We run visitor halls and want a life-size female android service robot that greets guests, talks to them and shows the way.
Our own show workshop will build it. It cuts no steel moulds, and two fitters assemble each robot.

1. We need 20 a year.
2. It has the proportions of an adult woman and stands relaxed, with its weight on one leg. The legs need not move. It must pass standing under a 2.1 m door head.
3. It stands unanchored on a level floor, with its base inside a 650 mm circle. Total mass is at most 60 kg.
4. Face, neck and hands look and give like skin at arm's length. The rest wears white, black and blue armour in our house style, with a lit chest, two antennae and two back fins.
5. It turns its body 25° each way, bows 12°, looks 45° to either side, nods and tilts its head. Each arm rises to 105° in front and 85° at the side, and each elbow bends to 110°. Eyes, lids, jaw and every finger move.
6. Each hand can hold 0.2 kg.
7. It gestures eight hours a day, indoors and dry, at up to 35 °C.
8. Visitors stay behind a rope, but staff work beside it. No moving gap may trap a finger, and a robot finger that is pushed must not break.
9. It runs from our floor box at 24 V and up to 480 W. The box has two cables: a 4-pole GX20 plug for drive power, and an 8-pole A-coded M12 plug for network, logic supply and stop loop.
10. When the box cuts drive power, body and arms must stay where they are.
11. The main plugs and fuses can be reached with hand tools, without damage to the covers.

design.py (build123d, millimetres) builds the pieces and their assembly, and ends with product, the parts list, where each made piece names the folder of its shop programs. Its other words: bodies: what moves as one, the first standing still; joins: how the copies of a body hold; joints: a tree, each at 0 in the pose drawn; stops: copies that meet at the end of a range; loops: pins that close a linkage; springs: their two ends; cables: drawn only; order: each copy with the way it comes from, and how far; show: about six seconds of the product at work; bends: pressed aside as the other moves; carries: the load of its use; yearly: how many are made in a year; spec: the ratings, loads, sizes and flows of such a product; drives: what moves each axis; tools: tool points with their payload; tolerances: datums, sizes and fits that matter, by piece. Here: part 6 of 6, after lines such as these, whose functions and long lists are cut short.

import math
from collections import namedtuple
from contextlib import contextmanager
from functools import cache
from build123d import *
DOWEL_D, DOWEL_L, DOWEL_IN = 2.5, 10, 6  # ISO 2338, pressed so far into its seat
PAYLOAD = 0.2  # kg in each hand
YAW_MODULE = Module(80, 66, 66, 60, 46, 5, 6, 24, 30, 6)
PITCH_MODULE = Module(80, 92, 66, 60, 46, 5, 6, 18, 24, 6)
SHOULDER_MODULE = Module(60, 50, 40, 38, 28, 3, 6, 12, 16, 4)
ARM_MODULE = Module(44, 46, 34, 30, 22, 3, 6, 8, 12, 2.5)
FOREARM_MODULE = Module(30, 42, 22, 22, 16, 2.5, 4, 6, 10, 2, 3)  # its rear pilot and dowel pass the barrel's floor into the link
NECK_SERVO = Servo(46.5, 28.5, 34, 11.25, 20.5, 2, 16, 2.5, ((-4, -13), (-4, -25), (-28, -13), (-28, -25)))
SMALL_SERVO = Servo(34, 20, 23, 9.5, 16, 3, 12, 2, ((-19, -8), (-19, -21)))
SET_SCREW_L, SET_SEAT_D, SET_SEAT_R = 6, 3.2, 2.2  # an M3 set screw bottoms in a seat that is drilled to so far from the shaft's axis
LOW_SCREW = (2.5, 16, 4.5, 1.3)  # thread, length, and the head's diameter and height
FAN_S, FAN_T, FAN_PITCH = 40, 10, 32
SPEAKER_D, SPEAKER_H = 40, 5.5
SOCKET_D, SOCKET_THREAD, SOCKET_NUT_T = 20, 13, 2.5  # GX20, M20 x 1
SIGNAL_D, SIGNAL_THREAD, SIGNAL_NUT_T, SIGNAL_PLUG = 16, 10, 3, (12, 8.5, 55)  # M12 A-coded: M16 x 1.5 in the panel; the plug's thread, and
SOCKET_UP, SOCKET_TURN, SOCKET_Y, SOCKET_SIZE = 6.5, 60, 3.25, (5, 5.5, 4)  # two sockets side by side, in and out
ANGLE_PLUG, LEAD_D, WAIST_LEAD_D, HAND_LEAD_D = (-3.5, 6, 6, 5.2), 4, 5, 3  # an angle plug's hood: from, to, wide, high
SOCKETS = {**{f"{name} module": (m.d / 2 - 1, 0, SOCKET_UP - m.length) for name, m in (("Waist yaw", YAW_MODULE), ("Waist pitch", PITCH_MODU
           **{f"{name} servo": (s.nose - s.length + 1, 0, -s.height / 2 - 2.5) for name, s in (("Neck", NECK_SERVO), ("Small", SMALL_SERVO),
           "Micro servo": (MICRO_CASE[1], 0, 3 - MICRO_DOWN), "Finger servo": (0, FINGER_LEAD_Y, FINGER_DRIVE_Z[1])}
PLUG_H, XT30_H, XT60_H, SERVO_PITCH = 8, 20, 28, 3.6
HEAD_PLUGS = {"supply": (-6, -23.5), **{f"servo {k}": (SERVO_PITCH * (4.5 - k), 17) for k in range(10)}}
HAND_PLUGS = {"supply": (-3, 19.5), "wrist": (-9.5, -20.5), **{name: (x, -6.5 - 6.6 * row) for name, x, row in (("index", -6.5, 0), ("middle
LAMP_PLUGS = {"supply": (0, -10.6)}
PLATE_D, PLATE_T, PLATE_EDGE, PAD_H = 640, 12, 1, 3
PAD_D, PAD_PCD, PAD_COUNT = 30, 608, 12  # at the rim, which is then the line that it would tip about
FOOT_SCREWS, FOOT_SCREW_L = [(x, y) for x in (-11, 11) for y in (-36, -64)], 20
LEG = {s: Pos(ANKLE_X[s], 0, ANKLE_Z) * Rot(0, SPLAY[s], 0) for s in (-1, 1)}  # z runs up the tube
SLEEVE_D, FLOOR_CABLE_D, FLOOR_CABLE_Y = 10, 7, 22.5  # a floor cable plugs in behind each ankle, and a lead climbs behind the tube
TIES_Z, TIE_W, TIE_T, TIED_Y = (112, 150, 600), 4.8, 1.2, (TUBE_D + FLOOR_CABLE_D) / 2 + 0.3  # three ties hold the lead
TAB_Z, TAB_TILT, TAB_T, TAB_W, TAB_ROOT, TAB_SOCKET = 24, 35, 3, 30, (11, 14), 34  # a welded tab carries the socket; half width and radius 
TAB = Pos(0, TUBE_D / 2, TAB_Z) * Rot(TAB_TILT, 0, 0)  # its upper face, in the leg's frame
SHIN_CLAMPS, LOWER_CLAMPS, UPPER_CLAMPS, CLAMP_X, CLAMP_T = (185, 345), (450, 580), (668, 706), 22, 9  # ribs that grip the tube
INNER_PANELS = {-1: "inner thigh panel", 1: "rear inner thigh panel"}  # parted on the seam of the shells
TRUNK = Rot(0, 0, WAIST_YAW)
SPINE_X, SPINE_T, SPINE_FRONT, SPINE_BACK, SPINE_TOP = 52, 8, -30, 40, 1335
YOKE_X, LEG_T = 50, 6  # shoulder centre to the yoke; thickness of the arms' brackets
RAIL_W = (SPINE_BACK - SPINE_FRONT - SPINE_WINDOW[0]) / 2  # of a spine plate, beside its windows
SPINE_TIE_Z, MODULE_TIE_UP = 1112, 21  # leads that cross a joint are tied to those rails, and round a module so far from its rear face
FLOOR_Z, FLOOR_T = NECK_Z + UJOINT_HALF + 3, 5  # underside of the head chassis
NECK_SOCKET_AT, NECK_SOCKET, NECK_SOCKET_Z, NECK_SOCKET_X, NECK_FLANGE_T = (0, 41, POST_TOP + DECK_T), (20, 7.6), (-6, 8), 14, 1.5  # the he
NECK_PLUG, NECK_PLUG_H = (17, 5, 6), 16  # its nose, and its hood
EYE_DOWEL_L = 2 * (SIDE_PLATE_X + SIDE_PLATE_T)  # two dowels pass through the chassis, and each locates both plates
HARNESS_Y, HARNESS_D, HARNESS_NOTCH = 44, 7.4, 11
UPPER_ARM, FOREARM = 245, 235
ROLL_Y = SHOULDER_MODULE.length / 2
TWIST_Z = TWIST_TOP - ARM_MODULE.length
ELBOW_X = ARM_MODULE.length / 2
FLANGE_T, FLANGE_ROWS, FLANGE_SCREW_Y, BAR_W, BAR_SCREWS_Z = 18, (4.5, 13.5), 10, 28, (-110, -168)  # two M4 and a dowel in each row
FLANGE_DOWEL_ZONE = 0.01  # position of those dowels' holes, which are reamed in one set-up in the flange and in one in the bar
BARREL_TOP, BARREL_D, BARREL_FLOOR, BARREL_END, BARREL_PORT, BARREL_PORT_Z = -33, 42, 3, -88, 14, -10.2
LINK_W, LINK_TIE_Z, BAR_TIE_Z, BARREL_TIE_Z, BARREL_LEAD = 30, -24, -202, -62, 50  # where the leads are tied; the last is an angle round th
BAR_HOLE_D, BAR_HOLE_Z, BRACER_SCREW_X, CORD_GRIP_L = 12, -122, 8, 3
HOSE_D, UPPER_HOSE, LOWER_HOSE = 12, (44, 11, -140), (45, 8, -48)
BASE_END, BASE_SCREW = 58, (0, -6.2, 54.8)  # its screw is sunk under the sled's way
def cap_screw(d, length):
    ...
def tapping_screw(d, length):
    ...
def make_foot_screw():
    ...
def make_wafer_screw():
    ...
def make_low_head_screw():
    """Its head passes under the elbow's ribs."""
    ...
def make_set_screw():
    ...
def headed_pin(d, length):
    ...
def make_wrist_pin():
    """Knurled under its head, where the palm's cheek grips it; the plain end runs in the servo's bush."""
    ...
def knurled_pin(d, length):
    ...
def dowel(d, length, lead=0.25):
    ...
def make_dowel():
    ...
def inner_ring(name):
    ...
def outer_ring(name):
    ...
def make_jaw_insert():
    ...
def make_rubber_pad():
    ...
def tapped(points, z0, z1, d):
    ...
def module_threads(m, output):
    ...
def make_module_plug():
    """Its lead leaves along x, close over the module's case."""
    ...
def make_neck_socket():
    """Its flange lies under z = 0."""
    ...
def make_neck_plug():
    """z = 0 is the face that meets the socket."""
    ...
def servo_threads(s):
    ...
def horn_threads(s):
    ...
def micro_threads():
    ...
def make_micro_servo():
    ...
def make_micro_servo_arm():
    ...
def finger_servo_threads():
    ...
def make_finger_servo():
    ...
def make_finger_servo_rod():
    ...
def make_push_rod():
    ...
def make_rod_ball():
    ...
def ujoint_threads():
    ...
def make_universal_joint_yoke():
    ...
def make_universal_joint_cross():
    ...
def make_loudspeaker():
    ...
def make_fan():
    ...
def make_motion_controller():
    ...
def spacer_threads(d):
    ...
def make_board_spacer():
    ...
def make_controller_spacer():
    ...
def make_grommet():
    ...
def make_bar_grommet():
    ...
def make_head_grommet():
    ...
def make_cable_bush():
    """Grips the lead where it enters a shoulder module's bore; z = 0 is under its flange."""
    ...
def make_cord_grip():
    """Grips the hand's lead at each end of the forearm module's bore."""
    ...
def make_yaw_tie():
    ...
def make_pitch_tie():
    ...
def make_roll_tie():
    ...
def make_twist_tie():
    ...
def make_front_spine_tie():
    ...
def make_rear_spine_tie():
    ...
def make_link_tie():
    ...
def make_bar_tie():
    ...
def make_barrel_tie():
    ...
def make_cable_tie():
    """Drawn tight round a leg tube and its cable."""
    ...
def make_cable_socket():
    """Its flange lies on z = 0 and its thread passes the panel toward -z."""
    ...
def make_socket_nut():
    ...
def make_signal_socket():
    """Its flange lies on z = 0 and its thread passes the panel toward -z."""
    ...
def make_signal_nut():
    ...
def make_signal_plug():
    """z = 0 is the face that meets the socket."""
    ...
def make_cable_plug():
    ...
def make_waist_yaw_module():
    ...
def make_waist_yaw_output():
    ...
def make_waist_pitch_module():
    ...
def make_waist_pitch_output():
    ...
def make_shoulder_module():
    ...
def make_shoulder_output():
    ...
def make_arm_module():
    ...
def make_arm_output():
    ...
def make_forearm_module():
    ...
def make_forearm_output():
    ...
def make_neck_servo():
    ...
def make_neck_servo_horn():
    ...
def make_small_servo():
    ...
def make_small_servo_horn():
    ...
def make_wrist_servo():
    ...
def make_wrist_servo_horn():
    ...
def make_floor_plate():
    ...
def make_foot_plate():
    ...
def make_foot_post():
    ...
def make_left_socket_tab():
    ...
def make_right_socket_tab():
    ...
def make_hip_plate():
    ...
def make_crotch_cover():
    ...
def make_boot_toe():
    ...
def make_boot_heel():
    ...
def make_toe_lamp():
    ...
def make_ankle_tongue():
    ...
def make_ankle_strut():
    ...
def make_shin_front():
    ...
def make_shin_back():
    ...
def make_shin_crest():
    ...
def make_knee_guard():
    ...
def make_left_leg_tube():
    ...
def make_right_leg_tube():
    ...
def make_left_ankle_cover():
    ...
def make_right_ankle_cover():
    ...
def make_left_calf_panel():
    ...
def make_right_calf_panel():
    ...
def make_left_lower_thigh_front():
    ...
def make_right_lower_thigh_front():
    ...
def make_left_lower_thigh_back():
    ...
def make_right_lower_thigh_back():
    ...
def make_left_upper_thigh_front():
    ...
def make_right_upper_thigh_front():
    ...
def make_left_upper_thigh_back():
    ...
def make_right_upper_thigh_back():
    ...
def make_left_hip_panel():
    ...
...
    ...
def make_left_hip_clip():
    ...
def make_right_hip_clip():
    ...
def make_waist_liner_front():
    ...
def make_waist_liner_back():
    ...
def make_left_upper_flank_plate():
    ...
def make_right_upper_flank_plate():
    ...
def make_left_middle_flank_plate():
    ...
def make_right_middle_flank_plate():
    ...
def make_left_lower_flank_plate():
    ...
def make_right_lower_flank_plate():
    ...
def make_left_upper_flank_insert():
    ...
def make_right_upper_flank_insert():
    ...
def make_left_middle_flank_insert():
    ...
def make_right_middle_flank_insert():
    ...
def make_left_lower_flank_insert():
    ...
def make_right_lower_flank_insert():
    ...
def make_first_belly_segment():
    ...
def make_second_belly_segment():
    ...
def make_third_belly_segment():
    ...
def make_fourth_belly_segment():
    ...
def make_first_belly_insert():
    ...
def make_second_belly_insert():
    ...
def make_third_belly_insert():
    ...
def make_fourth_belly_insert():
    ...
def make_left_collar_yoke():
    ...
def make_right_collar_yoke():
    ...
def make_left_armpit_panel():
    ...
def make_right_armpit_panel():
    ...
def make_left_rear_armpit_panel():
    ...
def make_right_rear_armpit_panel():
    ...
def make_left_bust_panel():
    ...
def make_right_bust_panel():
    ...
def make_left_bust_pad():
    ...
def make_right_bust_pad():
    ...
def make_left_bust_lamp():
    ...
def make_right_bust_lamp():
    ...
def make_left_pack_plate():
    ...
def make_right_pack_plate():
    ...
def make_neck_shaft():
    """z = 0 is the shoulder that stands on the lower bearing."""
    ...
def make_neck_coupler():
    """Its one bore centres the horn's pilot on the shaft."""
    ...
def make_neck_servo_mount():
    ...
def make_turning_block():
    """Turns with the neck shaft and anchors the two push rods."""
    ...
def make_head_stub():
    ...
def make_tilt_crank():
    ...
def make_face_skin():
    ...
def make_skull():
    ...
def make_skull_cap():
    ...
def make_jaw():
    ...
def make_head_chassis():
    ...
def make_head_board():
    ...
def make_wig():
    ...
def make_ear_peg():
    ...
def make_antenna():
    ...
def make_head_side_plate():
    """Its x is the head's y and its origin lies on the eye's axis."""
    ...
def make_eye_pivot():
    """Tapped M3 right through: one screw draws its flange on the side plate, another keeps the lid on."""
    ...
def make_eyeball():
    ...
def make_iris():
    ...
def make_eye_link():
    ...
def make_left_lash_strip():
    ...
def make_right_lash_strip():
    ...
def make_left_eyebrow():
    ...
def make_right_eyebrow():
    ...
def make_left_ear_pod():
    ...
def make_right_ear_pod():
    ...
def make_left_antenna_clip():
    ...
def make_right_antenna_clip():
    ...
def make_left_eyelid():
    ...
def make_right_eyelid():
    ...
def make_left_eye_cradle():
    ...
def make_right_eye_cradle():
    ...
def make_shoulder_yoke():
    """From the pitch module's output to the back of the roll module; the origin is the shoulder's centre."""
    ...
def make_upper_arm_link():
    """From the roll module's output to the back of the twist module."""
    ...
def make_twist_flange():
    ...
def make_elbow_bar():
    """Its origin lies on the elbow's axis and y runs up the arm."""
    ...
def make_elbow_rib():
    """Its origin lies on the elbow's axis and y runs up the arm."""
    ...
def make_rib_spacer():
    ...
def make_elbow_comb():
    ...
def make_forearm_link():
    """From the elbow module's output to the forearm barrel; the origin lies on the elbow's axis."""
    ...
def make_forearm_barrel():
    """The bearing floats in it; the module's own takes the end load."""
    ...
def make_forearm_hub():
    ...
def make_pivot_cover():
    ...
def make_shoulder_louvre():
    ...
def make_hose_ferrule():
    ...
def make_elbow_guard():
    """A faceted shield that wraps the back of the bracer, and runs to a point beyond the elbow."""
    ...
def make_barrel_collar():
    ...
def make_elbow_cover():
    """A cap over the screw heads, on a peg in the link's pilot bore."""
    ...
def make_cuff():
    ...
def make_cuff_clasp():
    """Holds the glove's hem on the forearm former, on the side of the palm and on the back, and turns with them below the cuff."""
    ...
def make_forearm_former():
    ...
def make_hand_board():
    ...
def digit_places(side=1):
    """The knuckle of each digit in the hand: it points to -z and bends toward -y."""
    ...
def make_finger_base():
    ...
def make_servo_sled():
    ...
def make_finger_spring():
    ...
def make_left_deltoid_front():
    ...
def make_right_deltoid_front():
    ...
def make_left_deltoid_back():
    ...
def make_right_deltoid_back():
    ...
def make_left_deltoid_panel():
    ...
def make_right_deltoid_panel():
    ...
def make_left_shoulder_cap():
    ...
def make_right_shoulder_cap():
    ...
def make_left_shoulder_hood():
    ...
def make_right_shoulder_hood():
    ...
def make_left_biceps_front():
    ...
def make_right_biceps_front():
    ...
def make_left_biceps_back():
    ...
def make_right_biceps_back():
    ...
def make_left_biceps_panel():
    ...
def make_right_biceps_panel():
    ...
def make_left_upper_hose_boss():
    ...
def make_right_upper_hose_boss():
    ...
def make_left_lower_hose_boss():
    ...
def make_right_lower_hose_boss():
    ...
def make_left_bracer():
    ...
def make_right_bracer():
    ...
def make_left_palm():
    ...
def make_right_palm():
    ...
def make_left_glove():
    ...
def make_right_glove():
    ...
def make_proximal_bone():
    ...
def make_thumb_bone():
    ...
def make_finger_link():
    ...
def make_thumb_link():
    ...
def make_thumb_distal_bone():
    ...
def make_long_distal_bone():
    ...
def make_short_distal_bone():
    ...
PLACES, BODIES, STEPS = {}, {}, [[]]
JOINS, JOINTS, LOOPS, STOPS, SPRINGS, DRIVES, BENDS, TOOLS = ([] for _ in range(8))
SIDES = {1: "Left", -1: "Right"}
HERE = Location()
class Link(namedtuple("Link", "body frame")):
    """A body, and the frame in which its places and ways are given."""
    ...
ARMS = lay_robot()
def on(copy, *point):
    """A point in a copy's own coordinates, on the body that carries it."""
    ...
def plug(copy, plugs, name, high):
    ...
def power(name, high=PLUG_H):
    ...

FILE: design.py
def drive_socket(joint):
    """Where the lead enters the module or servo that drives that joint."""
    copy = next(drive["by"][0] for drive in DRIVES if drive["joint"] == joint)
    return on(copy, *SOCKETS[copy.rpartition("-")[0]])


def angle_plug(joint, m, k, d=LEAD_D, toward=1):
    """A lead's way from its angle plug on that joint's module; toward the output it goes on under the tie."""
    case = next(drive["by"][0] for drive in DRIVES if drive["joint"] == joint)
    ups = (SOCKET_UP + toward * ANGLE_PLUG[1], *[MODULE_TIE_UP + TIE_W / 2] * (toward > 0))
    return [on(case, (m.d + d) / 2, k * SOCKET_Y, up - m.length) for up in ups]


def cable(d, *points, finish="black rubber"):
    spots = [spot for _, spot in points]
    chords = [b - a for a, b in zip(spots, spots[1:])]
    ways = [(a / a.length ** 2 + b / b.length ** 2).normalized() for a, b in zip(chords, chords[1:])]
    ends = [(chord.normalized() * 2 - way).normalized() for chord, way in ((chords[0], ways[0]), (chords[-1], ways[-1]))]
    return {"d": d, "finish": finish, "through": [[body, [round(v, 1) for v in spot], [round(v, 3) for v in way]] for (body, spot), way in zip(points, [ends[0], *ways, ends[1]])]}


def floor_cables():
    """Two sleeved leads come from the floor box: the drives' supply to the right ankle; network, logic supply and stop loop to the left."""
    stand, pelvis, chest = Link("stand", HERE), Link("pelvis", TRUNK), Link("chest", TRUNK)
    trails = {-1: stand.via((-640, 70, 6), (-500, 90, 6), (-380, 60, 7), (-270, 96, 7), (-185, 128, 22), (-146, 112, 84)),
              1: stand.via((-640, 96, 6), (-480, 116, 7), (-330, 126, 6), (-170, 161, 22), (-20, 140, 26), (130, 124, 26), (232, 132, 40), (272, 110, 90))}
    for s in SIDES:
        leg, inlet = stand.moved(LEG[s]), stand.moved(LEG[s] * TAB * Pos(0, TAB_SOCKET, 0))
        tail, cups = (SIGNAL_PLUG[1] - SIGNAL_PLUG[2] - SIGNAL_THREAD, 13) if s > 0 else (-32, 8)
        yield cable(SLEEVE_D, *trails[s], *inlet.via((0, 0, tail - 14), (0, 0, tail + 1)))
        ribs = leg.via((0, 23.5, 80), (0, 20.3, 100), *((0, TIED_Y if z in TIES_Z else FLOOR_CABLE_Y, z) for z in sorted((*TIES_Z, *SHIN_CLAMPS, *LOWER_CLAMPS))))
        hip = stand.via((-72, 23, 772), (-52, 4, 800), (-40, 0, 834), (-18, 0, 850), (-4, 0, 872)) if s < 0 else stand.via((86, 22, 747), (60, 4, 772), (48, 0, 808), (37, 0, 835), (16, 0, 852), (4, 0, 872))
        tied = [(SPINE_X - FLOOR_CABLE_D / 2, SPINE_FRONT + RAIL_W / 2, SPINE_TIE_Z + k * TIE_W / 2) for k in (-1, 1)]
        waist = [*pelvis.via((4, 0, 900), (5, 0, 945), (7, -15, 971), (10, -44, 995), (17, -58, 1030), side=s), *chest.via((33, -42, 1074), *tied, side=s)]  # a slack bow before the pitch module
        rise = chest.via((36, -30, 1156), (6, -20, 1196)) if s > 0 else chest.via((-43.5, -29, 1135), (-33, -31, 1143.5), (-14.5, -21.5, 1147.5))
        yield cable(FLOOR_CABLE_D, *inlet.via((0, 0, cups - 1)), *ribs, *hip, *waist, *rise, power("signals") if s > 0 else power("supply", XT60_H))

def trunk_cables():
    pelvis, chest = Link("pelvis", TRUNK), Link("chest", TRUNK)
    controller = lambda x, y: on("Motion controller-1", x, y, 10)
    yield cable(4, power("network"), *chest.via((-7, 2, 1228), (-5, 4, 1266), (-4, 41, 1286), (-18, 66, 1274), (-34, 64, 1225), (-32, 62, 1164), (-14, 60, 1138), (9, 60, 1146), (14, 60, 1166)), controller(-14, -44))
    yield cable(4, power("controller"), *chest.via((19, 3, 1253), (9, 12, 1273), (4, 41, 1286), (2, 60, 1287), (-2, 69, 1272)), controller(4, 38))
    tied = chest.via(*((SPINE_X - WAIST_LEAD_D / 2, SPINE_BACK - RAIL_W / 2, SPINE_TIE_Z + k * TIE_W / 2) for k in (1, -1)))
    yield cable(WAIST_LEAD_D, power("waist", XT30_H), *chest.via((-19, -12, 1163), (6, -17, 1155), (34, 0, 1146), (47, 20, 1130)), *tied, *chest.via((44, 42, 1078)), *pelvis.via((20, 54, 1044)),
                *angle_plug("waist pitch", PITCH_MODULE, 1, WAIST_LEAD_D)[::-1])
    yield cable(LEAD_D, *angle_plug("waist pitch", PITCH_MODULE, -1), *pelvis.via((14, 47, 1018), (36, 56, 985), (36, 52, 946)), *angle_plug("waist yaw", YAW_MODULE, 1)[::-1])
    yield cable(2.5, power("fan"), *chest.via((-36, 2, 1224), (-46, 6, 1270), (-46, 28, 1312), (-42, 46, 1320), (-30, 62, 1314)), on("Fan-1", -FAN_S / 2, -12, 5))
    yield cable(2.5, power("lamp"), *chest.via((40, -4, 1222), (32, -34, 1274), (16, -62, 1301), (5, -77, 1307)), plug("Lamp board-1", LAMP_PLUGS, "supply", 5))
    yield cable(2.5, controller(-8, 38), *chest.via((7, 63, 1278), (1, 56, 1291), (0, 41, 1292), (0, 26, 1281), (0, 0, 1270), (-1, -50, 1277)), on("Loudspeaker-1", 0, 0, -SPEAKER_H))


def head_cables():
    chest, head = Link("chest", TRUNK), Link("head", TRUNK)
    board = lambda name: plug("Head board-1", HEAD_PLUGS, name, 5)
    below = lambda x: [*chest.via((x, 42, 1396)), on("Neck socket-1", x, 0, NECK_SOCKET_Z[0])]

    def nape(x, dx, dy):
        """From the neck's plug in a slack bow to the grommet that grips the three leads."""
        return [on("Neck plug-1", x, 0, NECK_PLUG_H), *chest.via((x, 33, 1453), (x, 20, 1465), (x, 32, 1478), (x, 39, 1495)), *head.via((0.8 * x, 37, 1523), *((dx, HARNESS_Y + dy, FLOOR_Z + z) for z in (-2, FLOOR_T + 2)))]

    yield cable(4, power("head"), *chest.via((-30, 4, 1246), (-29, 14, 1296), (-23, 42, 1324), (-9, 46, 1360)), *below(-4.5))
    yield cable(3, power("jaw"), *chest.via((6, 6, 1256), (22, 14, 1292), (18, 42, 1324), (8, 46, 1360)), *below(4.5))
    yield cable(3, power("neck tilt"), *chest.via((-19, 6, 1256), (-22, 14, 1296), (-16, 43, 1324), (-3, 46, 1360)), *below(0))
    yield cable(3, power("neck yaw"), *chest.via((13, 0, 1251), (7, -26, 1270), (2, -37, 1290)), drive_socket("neck yaw"))
    yield cable(4, *nape(-4.5, -1.6, 0), *head.via((0, 52, 1566)), board("supply"))
    yield cable(3, *nape(4.5, 1.5, -1.5), *head.via((2, 35, 1562), (0, 19, 1559), (3, 0, 1558), (11, -11, 1559), (14, -28, 1557), (12, -43, 1556), (19, -54, 1558), (29, -51, 1560)), drive_socket("jaw"))
    yield cable(3, *nape(0, 1.5, 1.5), *head.via((2, 41, 1580), (14, 30, 1612), (28, 16, 1618)), drive_socket("neck pitch"))
    yield cable(3, drive_socket("neck pitch"), *head.via((26, 6, 1618), (0, 4, 1620), (-26, 6, 1618)), drive_socket("neck roll"))
    for s, side in SIDES.items():
        routes = {"lid": head.via((2, 20, 1626), (3, -10, 1606), side=s), "eye pitch": head.via((4, 20, 1622), (4, -8, 1590), side=s), "brow": head.via((6, 20, 1632), (4, -34, 1622), side=s),
                  "lip": head.via((8, 20, 1618), (6, -8, 1578), (6, -40, 1573), (6, -49, 1560), (6, -47, 1547), (6, -39, 1544), (5, -34, 1540), (4, -38, 1536), side=s), "eye yaw": head.via((20, 20, 1634), (34, -6, 1616), side=s)}
        for k, (name, route) in enumerate(routes.items()):
            header = board(f"servo {5 + k if s > 0 else 4 - k}")
            yield cable(1.3, header, *head.via(*((s * (1.8 + SERVO_PITCH * k), y, z) for y, z in ((60, 1627), (48, 1634)))), *route, drive_socket(f"{side.lower()} {name}"), finish="red plastic")


def arm_cables(s):
    """One chain of leads goes from module to module and ends on the hand's board. Each is gripped on both sides of the joint that it crosses,
    and its loose cores twist in the hollow shafts of shoulder pitch, shoulder roll and forearm. The arm unplugs at the roll module."""
    side, chest, (yoke, deltoid, upper, fore, wrist) = SIDES[s].lower(), Link("chest", TRUNK), ARMS[s]
    hand, pitch, elbow, turn = wrist.moved(Pos(0, 0, -FOREARM), f"{side} hand"), *(drive_socket(f"{side} {name}") for name in ("shoulder pitch", "elbow", "forearm turn"))
    board = lambda name: plug(f"Hand board-{1 + (s < 0)}", HAND_PLUGS, name, 5)
    roll = lambda toward: angle_plug(f"{side} shoulder roll", SHOULDER_MODULE, s * toward, toward=toward)
    twist = lambda toward: angle_plug(f"{side} arm twist", ARM_MODULE, s * toward, toward=toward)
    on_bar = lambda k: [(ELBOW_X - LEAD_D / 2, k * LEAD_D / 2, BAR_TIE_Z + way * k * TIE_W / 2) for way in (1, -1)]
    on_link, on_barrel = (LEAD_D - LINK_W / 2, -ROLL_Y - LEG_T - LEAD_D / 2, LINK_TIE_Z), Vector((BARREL_D + LEAD_D) / 2, 0, BARREL_TIE_Z).rotate(Axis.Z, BARREL_LEAD)
    hose = [*upper.via(Vector(UPPER_HOSE) + (0, 0, 6), (46, 20, -161), (47, 13, -216), side=s), *fore.via((46, 7, -29), Vector(LOWER_HOSE) + (0, 0, -6), side=s)]
    yield cable(5, power(f"{side} arm", XT30_H), *chest.via((22 if s > 0 else 8, -10, 1182), (33, -6, 1250), (37, 14, 1300), (38, 44, 1326), (40, 52, 1360), side=s), pitch)
    yield cable(LEAD_D, pitch, *chest.via((28, 49, 1382), (13, 44, 1382), (9, 24, 1381), (24, 9, 1380), (45, 8, 1380), side=s),
                *yoke.via((-55.5, -3, -1), (-43, -10, 5.5), (-36, -16, 11), (-22, -11, 24), side=s), *roll(1)[::-1])
    yield cable(LEAD_D, *roll(-1), *yoke.via((-13.5, 31.5, 26), (-9, 38.8, 12), (0, 30, 0), (1, 15.5, -1), side=s),
                *deltoid.via((2, -13.5, 3), (-1.5, -28.5, 0.5), (-9, -35, -12), on_link, (-12.5, -33.5, -30), (-25, -28, -39.5), (-30, -20.5, -39), (-28, -8, -39), side=s), *twist(-1))
    yield cable(LEAD_D, *twist(1), *deltoid.via((-24, 3, -92), side=s), *upper.via((-6, 6, -142), (18, 3, -180), *on_bar(1), (19, 9, -218), side=s), elbow)
    yield cable(HOSE_D, *hose)
    yield cable(LEAD_D, elbow, *upper.via((17.5, 6, -217), *on_bar(-1), (19, -1, -180), (12, 0, -153), (12.5, 2, -130.5), (ELBOW_X + LEG_T / 2, 0, BAR_HOLE_Z + 0.5), (38, 7, -126), side=s), *hose,
                *fore.via((34.5, 9.5, -68), (24.5, 12.5, -72), (17, 16, -68), on_barrel, (11, 22, -53.5), (6.5, 23, -48.5), (2, 19, -44), side=s), turn)
    yield cable(HAND_LEAD_D, turn, *fore.via((0, 23, -41), (0, 28, -31.5), (0, 21.5, -23), (0, 7, -23), (0, 0, -30), (0, 0, -44), side=s),
                *wrist.via((0, 0, -94), (0, 1.5, -106), (0.5, 8.5, -113.5), (1.5, 11, -122.5)), board("supply"))
    yield cable(1.3, board("wrist"), *wrist.via((4, 6, -182), (1, 2, -202)), drive_socket(f"{side} wrist"), finish="red plastic")
    for k, (name, place) in enumerate(digit_places(s).items()):
        tail = ((7, 12, -11.5), (19, 10, -13.5), (25, 0, -13)) if name == "thumb" else ((1.3 * k - 2.6, 9, -16), (1.3 * k - 2.6, 8.5, -26))
        yield cable(1.3, board(name), *wrist.via(*((x, y + 1.3 * k, z) for x, y, z in ((-13, 2, -192), (-14.3, 5.3, -218))), side=s), *hand.via((1.3 * k - 10, 12.5, 4), *tail, side=s),
                    *hand.moved(place).via((0, 8.4, BASE_END - 3)), drive_socket(f"{side} {name}"), finish="red plastic")


def copies(piece, shape):
    return [place * shape for place in PLACES[piece]]


if __name__ == "__main__":
    assembly = Compound(children=[
        *copies("Floor plate", make_floor_plate()),  # Floor plate
        *copies("Rubber pad", make_rubber_pad()),  # Rubber pad
        *copies("Hip plate", make_hip_plate()),  # Hip plate
        *copies("Left leg tube", make_left_leg_tube()),  # Left leg tube
        *copies("Left socket tab", make_left_socket_tab()),  # Left socket tab
        *copies("Foot post", make_foot_post()),  # Foot post
        *copies("Foot plate", make_foot_plate()),  # Foot plate
        *copies("Right leg tube", make_right_leg_tube()),  # Right leg tube
        *copies("Right socket tab", make_right_socket_tab()),  # Right socket tab
        *copies("Foot screw", make_foot_screw()),  # Foot screw
        *copies("Waist yaw module", make_waist_yaw_module()),  # Waist yaw module
        *copies("Waist yaw output", make_waist_yaw_output()),  # Waist yaw output
        *copies("Screw M5x20", cap_screw(5, 20)),  # Screw M5x20
        *copies("Waist base", make_waist_base()),  # Waist base
        *copies("Waist pitch module", make_waist_pitch_module()),  # Waist pitch module
        *copies("Waist pitch output", make_waist_pitch_output()),  # Waist pitch output
        *copies("Screw M5x16", cap_screw(5, 16)),  # Screw M5x16
        *copies("Idler stub", make_idler_stub()),  # Idler stub
        *copies("Bearing 6804 outer ring", outer_ring("6804")),  # Bearing 6804 outer ring
        *copies("Bearing 6804 inner ring", inner_ring("6804")),  # Bearing 6804 inner ring
        *copies("Right spine plate", make_right_spine_plate()),  # Right spine plate
        *copies("Left spine plate", make_left_spine_plate()),  # Left spine plate
        *copies("Shoulder deck", make_shoulder_deck()),  # Shoulder deck
        *copies("Dowel", make_dowel()),  # Dowel
        *copies("Screw M4x16", cap_screw(4, 16)),  # Screw M4x16
        *copies("Neck servo", make_neck_servo()),  # Neck servo
        *copies("Neck servo horn", make_neck_servo_horn()),  # Neck servo horn
        *copies("Neck coupler", make_neck_coupler()),  # Neck coupler
        *copies("Screw M2x12", cap_screw(2, 12)),  # Screw M2x12
        *copies("Neck servo mount", make_neck_servo_mount()),  # Neck servo mount
        *copies("Screw M2.5x30", cap_screw(2.5, 30)),  # Screw M2.5x30
        *copies("Bearing 6801 outer ring", outer_ring("6801")),  # Bearing 6801 outer ring
        *copies("Bearing 6801 inner ring", inner_ring("6801")),  # Bearing 6801 inner ring
        *copies("Shoulder post", make_shoulder_post()),  # Shoulder post
        *copies("Cable bush", make_cable_bush()),  # Cable bush
        *copies("Shoulder module", make_shoulder_module()),  # Shoulder module
        *copies("Shoulder output", make_shoulder_output()),  # Shoulder output
        *copies("Screw M3x12", cap_screw(3, 12)),  # Screw M3x12
        *copies("Screw M3x16", cap_screw(3, 16)),  # Screw M3x16
        *copies("Neck shaft", make_neck_shaft()),  # Neck shaft
        *copies("Set screw", make_set_screw()),  # Set screw
        *copies("Neck deck", make_neck_deck()),  # Neck deck
        *copies("Neck support", make_neck_support()),  # Neck support
        *copies("Screw M3x10", cap_screw(3, 10)),  # Screw M3x10
        *copies("Neck skin", make_neck_skin()),  # Neck skin
        *copies("Board tray", make_board_tray()),  # Board tray
        *copies("Grommet", make_grommet()),  # Grommet
        *copies("Board spacer", make_board_spacer()),  # Board spacer
        *copies("Screw M3x6", cap_screw(3, 6)),  # Screw M3x6
        *copies("Power board", make_power_board()),  # Power board
        *copies("Controller spacer", make_controller_spacer()),  # Controller spacer
        *copies("Screw M2.5x6", cap_screw(2.5, 6)),  # Screw M2.5x6
        *copies("Motion controller", make_motion_controller()),  # Motion controller
        *copies("Cable socket", make_cable_socket()),  # Cable socket
        *copies("Socket nut", make_socket_nut()),  # Socket nut
        *copies("Cable plug", make_cable_plug()),  # Cable plug
        *copies("Signal socket", make_signal_socket()),  # Signal socket
        *copies("Signal nut", make_signal_nut()),  # Signal nut
        *copies("Signal plug", make_signal_plug()),  # Signal plug
        *copies("Screw M4x10", cap_screw(4, 10)),  # Screw M4x10
        *copies("Pelvis liner front", make_pelvis_liner_front()),  # Pelvis liner front
        *copies("Screw M4x12", cap_screw(4, 12)),  # Screw M4x12
        *copies("Pelvis liner back", make_pelvis_liner_back()),  # Pelvis liner back
        *copies("Pelvis front", make_pelvis_front()),  # Pelvis front
        *copies("Pelvis back", make_pelvis_back()),  # Pelvis back
        *copies("Belly panel", make_belly_panel()),  # Belly panel
        *copies("Crotch tab", make_crotch_tab()),  # Crotch tab
        *copies("Left hip clip", make_left_hip_clip()),  # Left hip clip
        *copies("Right hip clip", make_right_hip_clip()),  # Right hip clip
        *copies("Cable tie", make_cable_tie()),  # Cable tie
        *copies("Module plug", make_module_plug()),  # Module plug
        *copies("Neck socket", make_neck_socket()),  # Neck socket
        *copies("Neck plug", make_neck_plug()),  # Neck plug
        *copies("Bar grommet", make_bar_grommet()),  # Bar grommet
        *copies("Head grommet", make_head_grommet()),  # Head grommet
        *copies("Cord grip", make_cord_grip()),  # Cord grip
        *copies("Yaw tie", make_yaw_tie()),  # Yaw tie
        *copies("Pitch tie", make_pitch_tie()),  # Pitch tie
        *copies("Front spine tie", make_front_spine_tie()),  # Front spine tie
        *copies("Rear spine tie", make_rear_spine_tie()),  # Rear spine tie
        *copies("Roll tie", make_roll_tie()),  # Roll tie
        *copies("Twist tie", make_twist_tie()),  # Twist tie
        *copies("Link tie", make_link_tie()),  # Link tie
        *copies("Bar tie", make_bar_tie()),  # Bar tie
        *copies("Barrel tie", make_barrel_tie()),  # Barrel tie
        *copies("Shin front", make_shin_front()),  # Shin front
        *copies("Shin back", make_shin_back()),  # Shin back
        *copies("Tapping screw 2.9x13", tapping_screw(2.9, 13)),  # Tapping screw 2.9x13
        *copies("Left lower thigh front", make_left_lower_thigh_front()),  # Left lower thigh front
        *copies("Left lower thigh back", make_left_lower_thigh_back()),  # Left lower thigh back
        *copies("Left upper thigh front", make_left_upper_thigh_front()),  # Left upper thigh front
        *copies("Left upper thigh back", make_left_upper_thigh_back()),  # Left upper thigh back
        *copies("Boot toe", make_boot_toe()),  # Boot toe
        *copies("Boot heel", make_boot_heel()),  # Boot heel
        *copies("Toe lamp", make_toe_lamp()),  # Toe lamp
        *copies("Ankle tongue", make_ankle_tongue()),  # Ankle tongue
        *copies("Ankle strut", make_ankle_strut()),  # Ankle strut
        *copies("Left ankle cover", make_left_ankle_cover()),  # Left ankle cover
        *copies("Left calf panel", make_left_calf_panel()),  # Left calf panel
        *copies("Right ankle cover", make_right_ankle_cover()),  # Right ankle cover
        *copies("Right calf panel", make_right_calf_panel()),  # Right calf panel
        *copies("Shin crest", make_shin_crest()),  # Shin crest
        *copies("Left inner thigh panel", make_left_inner_thigh_panel()),  # Left inner thigh panel
        *copies("Left rear inner thigh panel", make_left_rear_inner_thigh_panel()),  # Left rear inner thigh panel
        *copies("Left outer thigh panel", make_left_outer_thigh_panel()),  # Left outer thigh panel
        *copies("Left hip panel", make_left_hip_panel()),  # Left hip panel
        *copies("Left hip disc", make_left_hip_disc()),  # Left hip disc
        *copies("Left thigh clip", make_left_thigh_clip()),  # Left thigh clip
        *copies("Left thigh lamp", make_left_thigh_lamp()),  # Left thigh lamp
        *copies("Left knee lamp", make_left_knee_lamp()),  # Left knee lamp
        *copies("Knee guard", make_knee_guard()),  # Knee guard
        *copies("Right lower thigh front", make_right_lower_thigh_front()),  # Right lower thigh front
        *copies("Right lower thigh back", make_right_lower_thigh_back()),  # Right lower thigh back
        *copies("Right upper thigh front", make_right_upper_thigh_front()),  # Right upper thigh front
        *copies("Right upper thigh back", make_right_upper_thigh_back()),  # Right upper thigh back
        *copies("Right inner thigh panel", make_right_inner_thigh_panel()),  # Right inner thigh panel
        *copies("Right rear inner thigh panel", make_right_rear_inner_thigh_panel()),  # Right rear inner thigh panel
        *copies("Right outer thigh panel", make_right_outer_thigh_panel()),  # Right outer thigh panel
        *copies("Right hip panel", make_right_hip_panel()),  # Right hip panel
        *copies("Right hip disc", make_right_hip_disc()),  # Right hip disc
        *copies("Right thigh clip", make_right_thigh_clip()),  # Right thigh clip
        *copies("Right thigh lamp", make_right_thigh_lamp()),  # Right thigh lamp
        *copies("Right knee lamp", make_right_knee_lamp()),  # Right knee lamp
        *copies("Crotch cover", make_crotch_cover()),  # Crotch cover
        *copies("Waist liner front", make_waist_liner_front()),  # Waist liner front
        *copies("Waist liner back", make_waist_liner_back()),  # Waist liner back
        *copies("Left upper flank plate", make_left_upper_flank_plate()),  # Left upper flank plate
        *copies("Left upper flank insert", make_left_upper_flank_insert()),  # Left upper flank insert
        *copies("Left middle flank plate", make_left_middle_flank_plate()),  # Left middle flank plate
        *copies("Left middle flank insert", make_left_middle_flank_insert()),  # Left middle flank insert
        *copies("Left lower flank plate", make_left_lower_flank_plate()),  # Left lower flank plate
        *copies("Left lower flank insert", make_left_lower_flank_insert()),  # Left lower flank insert
        *copies("Right upper flank plate", make_right_upper_flank_plate()),  # Right upper flank plate
        *copies("Right upper flank insert", make_right_upper_flank_insert()),  # Right upper flank insert
        *copies("Right middle flank plate", make_right_middle_flank_plate()),  # Right middle flank plate
        *copies("Right middle flank insert", make_right_middle_flank_insert()),  # Right middle flank insert
        *copies("Right lower flank plate", make_right_lower_flank_plate()),  # Right lower flank plate
        *copies("Right lower flank insert", make_right_lower_flank_insert()),  # Right lower flank insert
        *copies("First belly segment", make_first_belly_segment()),  # First belly segment
        *copies("First belly insert", make_first_belly_insert()),  # First belly insert
        *copies("Second belly segment", make_second_belly_segment()),  # Second belly segment
        *copies("Second belly insert", make_second_belly_insert()),  # Second belly insert
        *copies("Third belly segment", make_third_belly_segment()),  # Third belly segment
        *copies("Third belly insert", make_third_belly_insert()),  # Third belly insert
        *copies("Fourth belly segment", make_fourth_belly_segment()),  # Fourth belly segment
        *copies("Fourth belly insert", make_fourth_belly_insert()),  # Fourth belly insert
        *copies("Breastplate", make_breastplate()),  # Breastplate
        *copies("Loudspeaker", make_loudspeaker()),  # Loudspeaker
        *copies("Lamp board", make_lamp_board()),  # Lamp board
        *copies("Tapping screw 2.2x6.5", tapping_screw(2.2, 6.5)),  # Tapping screw 2.2x6.5
        *copies("Back shell", make_back_shell()),  # Back shell
        *copies("Fan", make_fan()),  # Fan
        *copies("Tapping screw 2.9x16", tapping_screw(2.9, 16)),  # Tapping screw 2.9x16
        *copies("Sternum panel", make_sternum_panel()),  # Sternum panel
        *copies("Chest lens", make_chest_lens()),  # Chest lens
        *copies("Chest emblem", make_chest_emblem()),  # Chest emblem
        *copies("Left bust panel", make_left_bust_panel()),  # Left bust panel
        *copies("Left bust pad", make_left_bust_pad()),  # Left bust pad
        *copies("Left bust lamp", make_left_bust_lamp()),  # Left bust lamp
        *copies("Left collar yoke", make_left_collar_yoke()),  # Left collar yoke
        *copies("Left armpit panel", make_left_armpit_panel()),  # Left armpit panel
        *copies("Left rear armpit panel", make_left_rear_armpit_panel()),  # Left rear armpit panel
        *copies("Shoulder ring", make_shoulder_ring()),  # Shoulder ring
        *copies("Right bust panel", make_right_bust_panel()),  # Right bust panel
        *copies("Right bust pad", make_right_bust_pad()),  # Right bust pad
        *copies("Right bust lamp", make_right_bust_lamp()),  # Right bust lamp
        *copies("Right collar yoke", make_right_collar_yoke()),  # Right collar yoke
        *copies("Right armpit panel", make_right_armpit_panel()),  # Right armpit panel
        *copies("Right rear armpit panel", make_right_rear_armpit_panel()),  # Right rear armpit panel
        *copies("Back pack", make_back_pack()),  # Back pack
        *copies("Back fin", make_back_fin()),  # Back fin
        *copies("Fin bezel", make_fin_bezel()),  # Fin bezel
        *copies("Fin window", make_fin_window()),  # Fin window
        *copies("Left pack plate", make_left_pack_plate()),  # Left pack plate
        *copies("Right pack plate", make_right_pack_plate()),  # Right pack plate
        *copies("Head chassis", make_head_chassis()),  # Head chassis
        *copies("Eye dowel", dowel(DOWEL_D, EYE_DOWEL_L)),  # Eye dowel
        *copies("Head stub", make_head_stub()),  # Head stub
        *copies("Screw M3x8", cap_screw(3, 8)),  # Screw M3x8
        *copies("Universal joint yoke", make_universal_joint_yoke()),  # Universal joint yoke
        *copies("Universal joint cross", make_universal_joint_cross()),  # Universal joint cross
        *copies("Turning block", make_turning_block()),  # Turning block
        *copies("Tilt crank", make_tilt_crank()),  # Tilt crank
        *copies("Push rod", make_push_rod()),  # Push rod
        *copies("Rod ball", make_rod_ball()),  # Rod ball
        *copies("Screw M2.5x8", cap_screw(2.5, 8)),  # Screw M2.5x8
        *copies("Head side plate", make_head_side_plate()),  # Head side plate
        *copies("Micro servo", make_micro_servo()),  # Micro servo
        *copies("Micro servo arm", make_micro_servo_arm()),  # Micro servo arm
        *copies("Screw M2x5", cap_screw(2, 5)),  # Screw M2x5
        *copies("Knurled pin 2x6", knurled_pin(2, 6)),  # Knurled pin 2x6
        *copies("Eye pivot", make_eye_pivot()),  # Eye pivot
        *copies("Left eye cradle", make_left_eye_cradle()),  # Left eye cradle
        *copies("Left eyelid", make_left_eyelid()),  # Left eyelid
        *copies("Wafer screw", make_wafer_screw()),  # Wafer screw
        *copies("Eyeball", make_eyeball()),  # Eyeball
        *copies("Iris", make_iris()),  # Iris
        *copies("Headed pin 2x6", headed_pin(2, 6)),  # Headed pin 2x6
        *copies("Eye link", make_eye_link()),  # Eye link
        *copies("Headed pin 2x3.5", headed_pin(2, 3.5)),  # Headed pin 2x3.5
        *copies("Right eye cradle", make_right_eye_cradle()),  # Right eye cradle
        *copies("Right eyelid", make_right_eyelid()),  # Right eyelid
        *copies("Small servo", make_small_servo()),  # Small servo
        *copies("Small servo horn", make_small_servo_horn()),  # Small servo horn
        *copies("Screw M2x8", cap_screw(2, 8)),  # Screw M2x8
        *copies("Jaw insert", make_jaw_insert()),  # Jaw insert
        *copies("Jaw", make_jaw()),  # Jaw
        *copies("Bearing 683 outer ring", outer_ring("683")),  # Bearing 683 outer ring
        *copies("Bearing 683 inner ring", inner_ring("683")),  # Bearing 683 inner ring
        *copies("Head board", make_head_board()),  # Head board
        *copies("Skull", make_skull()),  # Skull
        *copies("Tapping screw 2.2x9.5", tapping_screw(2.2, 9.5)),  # Tapping screw 2.2x9.5
        *copies("Face skin", make_face_skin()),  # Face skin
        *copies("Left lash strip", make_left_lash_strip()),  # Left lash strip
        *copies("Left eyebrow", make_left_eyebrow()),  # Left eyebrow
        *copies("Right lash strip", make_right_lash_strip()),  # Right lash strip
        *copies("Right eyebrow", make_right_eyebrow()),  # Right eyebrow
        *copies("Skull cap", make_skull_cap()),  # Skull cap
        *copies("Wig", make_wig()),  # Wig
        *copies("Left ear pod", make_left_ear_pod()),  # Left ear pod
        *copies("Ear peg", make_ear_peg()),  # Ear peg
        *copies("Left antenna clip", make_left_antenna_clip()),  # Left antenna clip
        *copies("Antenna", make_antenna()),  # Antenna
        *copies("Right ear pod", make_right_ear_pod()),  # Right ear pod
        *copies("Right antenna clip", make_right_antenna_clip()),  # Right antenna clip
        *copies("Shoulder yoke", make_shoulder_yoke()),  # Shoulder yoke
        *copies("Upper arm link", make_upper_arm_link()),  # Upper arm link
        *copies("Arm module", make_arm_module()),  # Arm module
        *copies("Arm output", make_arm_output()),  # Arm output
        *copies("Twist flange", make_twist_flange()),  # Twist flange
        *copies("Screw M3x25", cap_screw(3, 25)),  # Screw M3x25
        *copies("Screw M3x45", cap_screw(3, 45)),  # Screw M3x45
        *copies("Elbow bar", make_elbow_bar()),  # Elbow bar
        *copies("Left biceps front", make_left_biceps_front()),  # Left biceps front
        *copies("Left biceps back", make_left_biceps_back()),  # Left biceps back
        *copies("Left biceps panel", make_left_biceps_panel()),  # Left biceps panel
        *copies("Left upper hose boss", make_left_upper_hose_boss()),  # Left upper hose boss
        *copies("Forearm link", make_forearm_link()),  # Forearm link
        *copies("Forearm barrel", make_forearm_barrel()),  # Forearm barrel
        *copies("Forearm module", make_forearm_module()),  # Forearm module
        *copies("Forearm output", make_forearm_output()),  # Forearm output
        *copies("Low head screw", make_low_head_screw()),  # Low head screw
        *copies("Bearing 6805 outer ring", outer_ring("6805")),  # Bearing 6805 outer ring
        *copies("Bearing 6805 inner ring", inner_ring("6805")),  # Bearing 6805 inner ring
        *copies("Forearm hub", make_forearm_hub()),  # Forearm hub
        *copies("Elbow cover", make_elbow_cover()),  # Elbow cover
        *copies("Left bracer", make_left_bracer()),  # Left bracer
        *copies("Elbow guard", make_elbow_guard()),  # Elbow guard
        *copies("Elbow rib", make_elbow_rib()),  # Elbow rib
        *copies("Rib spacer", make_rib_spacer()),  # Rib spacer
        *copies("Elbow comb", make_elbow_comb()),  # Elbow comb
        *copies("Barrel collar", make_barrel_collar()),  # Barrel collar
        *copies("Cuff", make_cuff()),  # Cuff
        *copies("Hose ferrule", make_hose_ferrule()),  # Hose ferrule
        *copies("Left lower hose boss", make_left_lower_hose_boss()),  # Left lower hose boss
        *copies("Forearm former", make_forearm_former()),  # Forearm former
        *copies("Hand board", make_hand_board()),  # Hand board
        *copies("Wrist servo", make_wrist_servo()),  # Wrist servo
        *copies("Wrist servo horn", make_wrist_servo_horn()),  # Wrist servo horn
        *copies("Left palm", make_left_palm()),  # Left palm
        *copies("Finger base", make_finger_base()),  # Finger base
        *copies("Finger spring", make_finger_spring()),  # Finger spring
        *copies("Wrist pin", make_wrist_pin()),  # Wrist pin
        *copies("Cuff clasp", make_cuff_clasp()),  # Cuff clasp
        *copies("Left deltoid front", make_left_deltoid_front()),  # Left deltoid front
        *copies("Left deltoid back", make_left_deltoid_back()),  # Left deltoid back
        *copies("Left deltoid panel", make_left_deltoid_panel()),  # Left deltoid panel
        *copies("Left shoulder cap", make_left_shoulder_cap()),  # Left shoulder cap
        *copies("Shoulder louvre", make_shoulder_louvre()),  # Shoulder louvre
        *copies("Left shoulder hood", make_left_shoulder_hood()),  # Left shoulder hood
        *copies("Pivot cover", make_pivot_cover()),  # Pivot cover
        *copies("Right biceps front", make_right_biceps_front()),  # Right biceps front

        *copies("Right biceps back", make_right_biceps_back()),  # Right biceps back
        *copies("Right biceps panel", make_right_biceps_panel()),  # Right biceps panel
        *copies("Right upper hose boss", make_right_upper_hose_boss()),  # Right upper hose boss
        *copies("Right bracer", make_right_bracer()),  # Right bracer
        *copies("Right lower hose boss", make_right_lower_hose_boss()),  # Right lower hose boss
        *copies("Right palm", make_right_palm()),  # Right palm
        *copies("Right deltoid front", make_right_deltoid_front()),  # Right deltoid front
        *copies("Right deltoid back", make_right_deltoid_back()),  # Right deltoid back
        *copies("Right deltoid panel", make_right_deltoid_panel()),  # Right deltoid panel
        *copies("Right shoulder cap", make_right_shoulder_cap()),  # Right shoulder cap
        *copies("Right shoulder hood", make_right_shoulder_hood()),  # Right shoulder hood
        *copies("Left glove", make_left_glove()),  # Left glove
        *copies("Right glove", make_right_glove()),  # Right glove
        *copies("Servo sled", make_servo_sled()),  # Servo sled
        *copies("Finger servo", make_finger_servo()),  # Finger servo
        *copies("Finger servo rod", make_finger_servo_rod()),  # Finger servo rod
        *copies("Finger link", make_finger_link()),  # Finger link
        *copies("Proximal bone", make_proximal_bone()),  # Proximal bone
        *copies("Long distal bone", make_long_distal_bone()),  # Long distal bone
        *copies("Short distal bone", make_short_distal_bone()),  # Short distal bone
        *copies("Thumb link", make_thumb_link()),  # Thumb link
        *copies("Thumb distal bone", make_thumb_distal_bone()),  # Thumb distal bone
        *copies("Thumb bone", make_thumb_bone()),  # Thumb bone
        *copies("Knurled pin 1.5x6", knurled_pin(1.5, 6)),  # Knurled pin 1.5x6
        *copies("Knurled pin 2x12", knurled_pin(2, 12)),  # Knurled pin 2x12
        *copies("Screw M2x6", cap_screw(2, 6)),  # Screw M2x6
    ])


WHITE, BLACK, BLUE, ORANGE = "#f1efea paint", "#1b1b1e paint", "#3a7fc2 paint", "#f47b33 paint"
FLESH, ANODISED = "#eab9a2 plastic", "black anodised aluminium"
ALUMINIUM, HARD_ALUMINIUM, STEEL = "aluminium 6061-T6", "aluminium 7075-T6", "mild steel S235"
SKIN = "silicone"  # platinum-cured skin grade, Shore 10 A


def made(material, finish, *names, **more):
    return {name: {"folder": name.lower().replace(" ", "_"), "material": material, "finish": finish, **more} for name in names}


def pairs(*names):
    return [f"{side} {name}" for name in names for side in SIDES.values()]


def either(joint, value):
    return {name.lower(): value for name in pairs(joint)}


def threads(holes, male=False):
    pitch = {2: 0.4, 2.5: 0.45, 3: 0.5, 4: 0.7, 5: 0.8, SOCKET_D: 1, SIGNAL_D: 1.5, SIGNAL_PLUG[0]: 1}
    return [{"male": male, "d": d, "pitch": pitch[d], "from": [round(v, 3) for v in a], "to": [round(v, 3) for v in b]} for a, b, d in holes]


def bought(name, material, finish, grams, holes=(), male=False):
    return {"bought": name, "material": material, "finish": finish, "grams": grams, **({"threads": threads(holes, male)} if holes else {})}


def module(piece, m, name, grams):
    return {f"{piece} module": bought(name, ALUMINIUM, ANODISED, round(0.8 * grams), module_threads(m, False)), f"{piece} output": bought(name, "steel C45", "steel", round(0.2 * grams), module_threads(m, True))}


def servo(piece, s, name, grams):
    return {piece: bought(name, "PA6-GF30", "black plastic", grams - 3, servo_threads(s)), f"{piece} horn": bought(name, ALUMINIUM, "aluminium", 3, horn_threads(s))}


def standard_parts():
    """Screws, pins and bearings, by the size in their names."""
    kinds = {"Screw": "ISO4762", "Tapping screw": "TAPPING"}
    parts = {name: {"bought": f"{kinds[kind]} {size}"} for name in PLACES for kind, _, size in [name.rpartition(" ")] if kind in kinds}
    parts |= {name: {"bought": f"BEARING {name.split()[1]}"} for name in PLACES if name.startswith("Bearing")}
    pins = {"Headed pin": "knurled pin with head", "Knurled pin": "hinge pin, knurled at one end,"}
    return parts | {name: {"bought": f"{pins[kind]} {size}", "material": "stainless steel 304", "finish": "steel"} for name in PLACES for kind, _, size in [name.rpartition(" ")] if kind in pins}


COUNTS, LEVELS = ("First", "Second", "Third", "Fourth"), ("upper", "middle", "lower")
FINGER_SERVO, MICRO_SERVO = "linear servo actuator 10 mm stroke, 70 N, holds 100 N, CAN, 12 V, 0.4 A", "sub-micro metal-gear servo 0.2 N m, 6 V, 0.35 A"
SIGNAL_SOCKET = "M12 panel socket, A-coded, 8 poles of 2 A, 30 V"
U_JOINT, PUSH_ROD = "universal joint 8 x 18 x 46", "ball-link push rod M3, 84 mm"
PIECES = {
    **made(STEEL, "#5b4d42 paint", "Floor plate"),
    **made(STEEL, "black paint", "Foot plate", "Foot post", "Hip plate", *pairs("leg tube", "socket tab")),
    **made(ALUMINIUM, ANODISED, "Waist base", *pairs("spine plate"), "Shoulder deck", "Shoulder post", "Neck deck", "Shoulder yoke", "Upper arm link", "Twist flange", "Forearm link", "Forearm barrel"),
    **made(HARD_ALUMINIUM, ANODISED, "Elbow bar"),
    **made(ALUMINIUM, "aluminium", "Forearm hub", "Neck coupler", "Turning block"),
    **made("stainless steel 303", "steel", "Idler stub", "Neck shaft", "Head stub", "Eye pivot"),
    **made("aluminium 5052-H32", "aluminium", "Board tray", "Head side plate", "Tilt crank", "Elbow rib", "Rib spacer", "Elbow comb"),
    **made("phosphor bronze", "bronze", "Eye link", "Finger link", "Thumb link"),
    **made("PA12", WHITE, "Boot toe", "Boot heel", "Shin front", "Shin back", "Crotch cover", "Pelvis front", "Pelvis back", "Breastplate", "Back shell", "Back fin", "Antenna", "Skull cap",
           *pairs("lower thigh front", "lower thigh back", *(f"{level} flank plate" for level in LEVELS), "pack plate", "ear pod",
                  "deltoid front", "deltoid back", "biceps front", "biceps back", "bracer", "upper hose boss", "lower hose boss")),
    **made("PA12", WHITE, *pairs("upper thigh front", "upper thigh back"), inside=BLACK),
    **made("PA12", BLACK, "Toe lamp", "Ankle tongue", "Knee guard", "Pelvis liner front", "Pelvis liner back", "Waist liner front", "Waist liner back", *(f"{count} belly segment" for count in COUNTS),
           "Sternum panel", "Shoulder ring", "Back pack", "Fin window", "Elbow guard", "Elbow cover", "Pivot cover", "Shoulder louvre",
           *pairs("ankle cover", "calf panel", *INNER_PANELS.values(), "outer thigh panel", "hip disc", "hip clip", "thigh clip", *(f"{level} flank insert" for level in LEVELS),
                  "collar yoke", "armpit panel", "rear armpit panel", "bust pad", "antenna clip", "deltoid panel", "biceps panel")),
    **made("PA12", BLUE, "Shin crest", "Belly panel", "Crotch tab", *(f"{count} belly insert" for count in COUNTS), "Cuff", *pairs("hip panel", "bust panel", "shoulder cap", "shoulder hood")),
    **made("PA12", ORANGE, "Chest emblem", "Fin bezel", "Hose ferrule", *pairs("thigh lamp", "knee lamp", "bust lamp")),  # painted trim; only the chest lens is lit
    **made("PA12", "#b5323a paint", "Ear peg", "Barrel collar"),
    **made("PA12", "#c4c7cc paint", "Cuff clasp", "Ankle strut"),
    **made("PA12", "#e8e6e0 plastic", "Neck servo mount", "Neck support", "Head chassis", "Skull", "Jaw", "Forearm former", *pairs("eye cradle")),
    **made("PA12", "#e2ad97 plastic", "Finger base", "Servo sled", "Proximal bone", "Long distal bone", "Short distal bone", "Thumb bone", "Thumb distal bone", *pairs("palm")),
    **made("resin", "#f4f1ec plastic", "Eyeball"),
    **made("resin", "#2b1c16 plastic", "Iris"),
    **made("resin", "#d9a592 plastic", *pairs("eyelid")),
    **made("acrylic", "#9db8ff plastic", "Chest lens"),
    **made(SKIN, FLESH, "Face skin", "Neck skin", *pairs("glove")),
    **made("spring steel", "steel", "Finger spring"),
    **made("FR4", "green", "Power board", "Head board", "Hand board", "Lamp board"),
    **module("Waist yaw", YAW_MODULE, "joint actuator 80 x 66, strain wave size 17 100:1, brake, 24 V 3 A", 950),
    **module("Waist pitch", PITCH_MODULE, "joint actuator 80 x 92, strain wave size 20 100:1, brake, 24 V 4 A", 1400),
    **module("Shoulder", SHOULDER_MODULE, "joint actuator 60 x 50, strain wave size 14 100:1, brake, 24 V 2.5 A", 480),
    **module("Arm", ARM_MODULE, "joint actuator 44 x 46, strain wave size 8 100:1, brake, 24 V 1.2 A", 300),
    **module("Forearm", FOREARM_MODULE, "joint actuator 30 x 42, strain wave size 5 100:1, 24 V 0.5 A", 120),
    **servo("Neck servo", NECK_SERVO, "bus servo, stall 4 N m at 12 V 2.3 A", 82),
    **servo("Small servo", SMALL_SERVO, "brushless bus servo, RS-485, stall 2 N m at 12 V 1.5 A", 40),
    **servo("Wrist servo", SMALL_SERVO, "brushless bus servo, CAN, stall 2 N m at 12 V 1.5 A", 40),
    "Micro servo": bought(MICRO_SERVO, "PA6", "black plastic", 6, micro_threads()),
    "Micro servo arm": bought(MICRO_SERVO, "PA6", "white plastic", 0.3),
    "Finger servo": bought(FINGER_SERVO, ALUMINIUM, ANODISED, 16, finger_servo_threads()),
    "Finger servo rod": bought(FINGER_SERVO, "stainless steel 304", "steel", 1.5),
    "Universal joint yoke": bought(U_JOINT, "steel C45", "blackened steel", 26, ujoint_threads()),
    "Universal joint cross": bought(U_JOINT, "steel C45", "blackened steel", 4),
    "Push rod": bought(PUSH_ROD, "stainless steel 304", "steel", 6),
    "Rod ball": bought(PUSH_ROD, "brass C360", "brass", 1),
    "Loudspeaker": bought("voice loudspeaker 40 mm, 8 ohm, 2 W", "ABS", "black plastic", 11),
    "Fan": bought("cooling fan 40 mm, 24 V 1.2 W", "PBT-GF30", "black plastic", 17),
    "Motion controller": bought("single-board computer 85 x 56 with CAN, RS-485 and audio, 5 V 3 A", "FR4", "green", 60),
    "Board spacer": bought("hexagon standoff M3 x 12", "brass C360", "brass", 2, spacer_threads(3)),
    "Controller spacer": bought("hexagon standoff M2.5 x 10", "brass C360", "brass", 1.4, spacer_threads(2.5)),
    "Cable socket": bought("circular panel socket GX20, 4 poles of 10 A", "zinc", "chrome", 16, tapped([(0, 0)], 0, -SOCKET_THREAD, SOCKET_D), male=True),
    "Socket nut": bought("circular panel socket GX20, 4 poles of 10 A", "zinc", "chrome", 3, tapped([(0, 0)], 0, SOCKET_NUT_T, SOCKET_D)),
    "Cable plug": bought("circular cable plug GX20, 4 poles of 10 A", "zinc", "chrome", 30, tapped([(0, 0)], -6, -SOCKET_THREAD, SOCKET_D)),
    "Signal socket": bought(SIGNAL_SOCKET, "brass C360", "chrome", 17) | {"threads": threads(tapped([(0, 0)], 0, -SIGNAL_THREAD, SIGNAL_D), True) + threads(tapped([(0, 0)], -SIGNAL_THREAD, -1, SIGNAL_PLUG[0]))},
    "Signal nut": bought(SIGNAL_SOCKET, "brass C360", "chrome", 3, tapped([(0, 0)], 0, SIGNAL_NUT_T, SIGNAL_D)),
    "Signal plug": bought("M12 cable plug, A-coded, straight, 8 poles of 2 A, 30 V", "PA6", "black plastic", 22, tapped([(0, 0)], 0, SIGNAL_PLUG[1], SIGNAL_PLUG[0]), male=True),
    "Grommet": bought("rubber grommet 16 x 20 for 2 mm sheet", "rubber", "black rubber", 1.5),
    "Bar grommet": bought("slit rubber grommet 8 x 12 for 6 mm plate", "rubber", "black rubber", 1),
    "Head grommet": bought("slit rubber grommet 7.4 x 11 for 5 mm plate", "rubber", "black rubber", 1),
    "Cable bush": bought("slit rubber strain-relief bush 4 x 16", "rubber", "black rubber", 0.8),
    "Cord grip": bought("slit rubber strain-relief bush 3 x 10", "rubber", "black rubber", 0.3),
    "Module plug": bought("keyed and latched angle plug, 2 poles of 10 A and 2 for CAN", "PA6", "black plastic", 1),
    "Neck socket": bought("keyed panel socket, 12 poles of 5 A", "PA6", "black plastic", 3),
    "Neck plug": bought("keyed and latched plug with cable clamp, 12 poles of 5 A", "PA6", "black plastic", 4),
    "Cable tie": bought("cable tie 4.8 x 200", "PA6", "black plastic", 1) | {"flexible": True},
    **{f"{name} tie": bought(f"cable tie 4.8 x {length}", "PA6", "black plastic", 1) | {"flexible": True}
       for name, length in (("Yaw", 300), ("Pitch", 300), ("Roll", 250), ("Twist", 190), ("Barrel", 190), ("Front spine", 120), ("Rear spine", 120), ("Link", 120), ("Bar", 120))},
    "Wig": bought("synthetic wig on a net cap, silver-grey bob", "fabric", "#a9a5a6 plastic", 160),
    **{name: bought(f"false eyelashes, soft synthetic fibre on a cotton band, {name.split()[0].lower()}", "fabric", "#2b1c16 plastic", 0.1) for name in pairs("lash strip")},
    **{name: bought(f"false eyebrow, hair knotted on lace, {name.split()[0].lower()}", "fabric", "#7d6558 plastic", 0.1) for name in pairs("eyebrow")},
    "Rubber pad": {"bought": f"FOOT {PAD_D}x{PAD_H}"},
    "Wrist pin": {"bought": "pin with head 3 x 12, knurled under the head", "material": "stainless steel 304", "finish": "steel"},
    "Wafer screw": bought("wafer-head screw M3 x 4", "stainless steel 304", "steel", 0.5, tapped([(0, 0)], 0, -4, 3), male=True),
    "Low head screw": bought("extra-low-head socket screw M2.5 x 16", "steel C45", "blackened steel", 0.7, tapped([(0, 0)], 0, -LOW_SCREW[1], LOW_SCREW[0]), male=True),
    "Jaw insert": {"bought": "INSERT M3x4"},
    "Dowel": {"bought": f"ISO2338 {DOWEL_D}x{DOWEL_L}"},
    "Eye dowel": {"bought": f"ISO2338 {DOWEL_D}x{EYE_DOWEL_L}"},
    "Foot screw": {"bought": f"ISO10642 M8x{FOOT_SCREW_L}"},
    "Set screw": {"bought": f"ISO4026 M3x{SET_SCREW_L}"},
    **standard_parts(),
}

# Supply: a floor box (left out) holds the mains side with its fuse and earth. Its two leads unplug behind the ankles, and neither fits the other's socket.
#   Right, GX20: the drives' 24 V 20 A (safety extra-low voltage) on two poles each way, 3 mm2, to the power board's XT60.
#   Left, M12: Ethernet on four poles, the logic's 24 V 2 A on two, and the stop loop on two, to a PH8 on the power board.
#   The stop button is wired to the box's safety relay, which cuts the drives' rail at once, whatever the controller does, and stays open until it is reset by hand.
#   The ten brakes close and hold waist and arms where they are, as they do when the mains fails or a plug is pulled; nothing is driven after a stop.
#   Head, wrists and fingers rest on their gears. The loop only tells the controller, which stays on with fan and lamp.
#   The controller keeps the sum of the peaks below under 20 A, and holds each joint's current to what its gesture needs.
# Power board, drives' rail: an 8 A fuse and a 5 mm lead with CAN to the waist pitch (4 A) and on to the waist yaw module (3 A);
#   a 10 A fuse and a chain of 0.75 mm2 leads with CAN down each arm: shoulder pitch and roll (2.5 A each), twist and elbow (1.2 A each), forearm (0.5 A), hand board (2 A).
#   Each module holds its driver, both encoders and, in all but the forearm's, its brake's output.
#   Behind a 10 A fuse: a 2 A fuse and a lead with I2C to the head board (1 A), and two converters of 12 V 5 A. One feeds the two tilt servos (2.3 A each, 5 A fuse),
#   the other the neck's yaw servo (2.3 A, 3 A fuse) and the jaw servo (1.5 A, 2 A fuse), by 3 mm leads with the servo bus (RS-485). The head's three leads pass the neck's plug.
# Power board, logic rail, 2 A fuse: the fan (0.05 A), the lamp board (0.04 A), and 5 V 3 A to the controller, whose lead also carries CAN,
#   the servo bus, I2C and the stop input. The controller drives the loudspeaker.
# Head board, 6 V 5 A: ten face servos on PWM (0.35 A each).
# Hand boards, 3 A fuse, 12 V 5 A: the wrist servo (1.5 A) and five finger servos (0.4 A each) on CAN, whose two ends they terminate.
CABLES = [*floor_cables(), *trunk_cables(), *head_cables(), *arm_cables(1), *arm_cables(-1)]

GESTURES = (  # seconds, and what moves: it nods and smiles, turns to a visitor and waves while it speaks, shows the way with an open hand, and bows
    (0.5, {**either("brow", 8), **either("lip", 8), "jaw": 8, "neck pitch": 12}),
    (1.2, {"waist yaw": 20, "neck yaw": 25, "neck pitch": 0, **either("eye yaw", 15), "right arm twist": 25, "right wrist": 10}),
    (0.9, {"right arm twist": -15, "right shoulder roll": 15, "right forearm turn": 20, "jaw": 0, "neck roll": 8, **either("lid", 40)}),
    (0.9, {"right arm twist": 25, "right shoulder roll": 0, "jaw": 8, "neck roll": 0, **either("lid", 0)}),
    (1.6, {"waist yaw": 40, "neck yaw": -20, "jaw": 0, **either("brow", 0), "left shoulder pitch": 35, "left shoulder roll": 15, "left elbow": 70, "left arm twist": 25, "left forearm turn": 50, "left wrist": -15,
           "right shoulder pitch": -40, "right elbow": -50, "right arm twist": 0, "right forearm turn": 70}),
    (1.2, {"waist yaw": 25, "waist pitch": 12, "neck yaw": 0, "neck pitch": 12, **either("eye yaw", 0)}),
)


def show():
    """The controller holds the drives that a gesture leaves out."""
    pose = {joint: 0 for _, move in GESTURES for joint in move}
    for seconds, move in GESTURES:
        pose = pose | move
        yield {"light": True, "move": pose, "seconds": seconds}


product = {
    "name": "Female android service robot on a floor plate",
    "yearly": 20,
    "pieces": PIECES,
    "bodies": BODIES,
    "joins": JOINS,
    "joints": JOINTS,
    "loops": LOOPS,
    "stops": STOPS,
    "springs": SPRINGS,
    "drives": DRIVES,
    "tools": TOOLS,
    "carries": [{"on": [tool["on"]], "newtons": round(9.81 * PAYLOAD)} for tool in TOOLS],
    "bends": BENDS,
    "cables": CABLES,
    "tolerances": {piece: {"features": [{"at": at, "size": "H7", "position": FLANGE_DOWEL_ZONE} for at in holes]}
                   for piece, holes in (("Twist flange", [[ELBOW_X - DOWEL_IN / 2, 0, z] for z in FLANGE_ROWS]), ("Elbow bar", [[0, UPPER_ARM + TWIST_Z - z, LEG_T / 2] for z in FLANGE_ROWS]))},
    "order": STEPS[0],
    "show": list(show()),
    "spec": {"grams": 54000, "volts": 24, "watts": 480},  # the mass is an estimate, figure and floor plate together
}
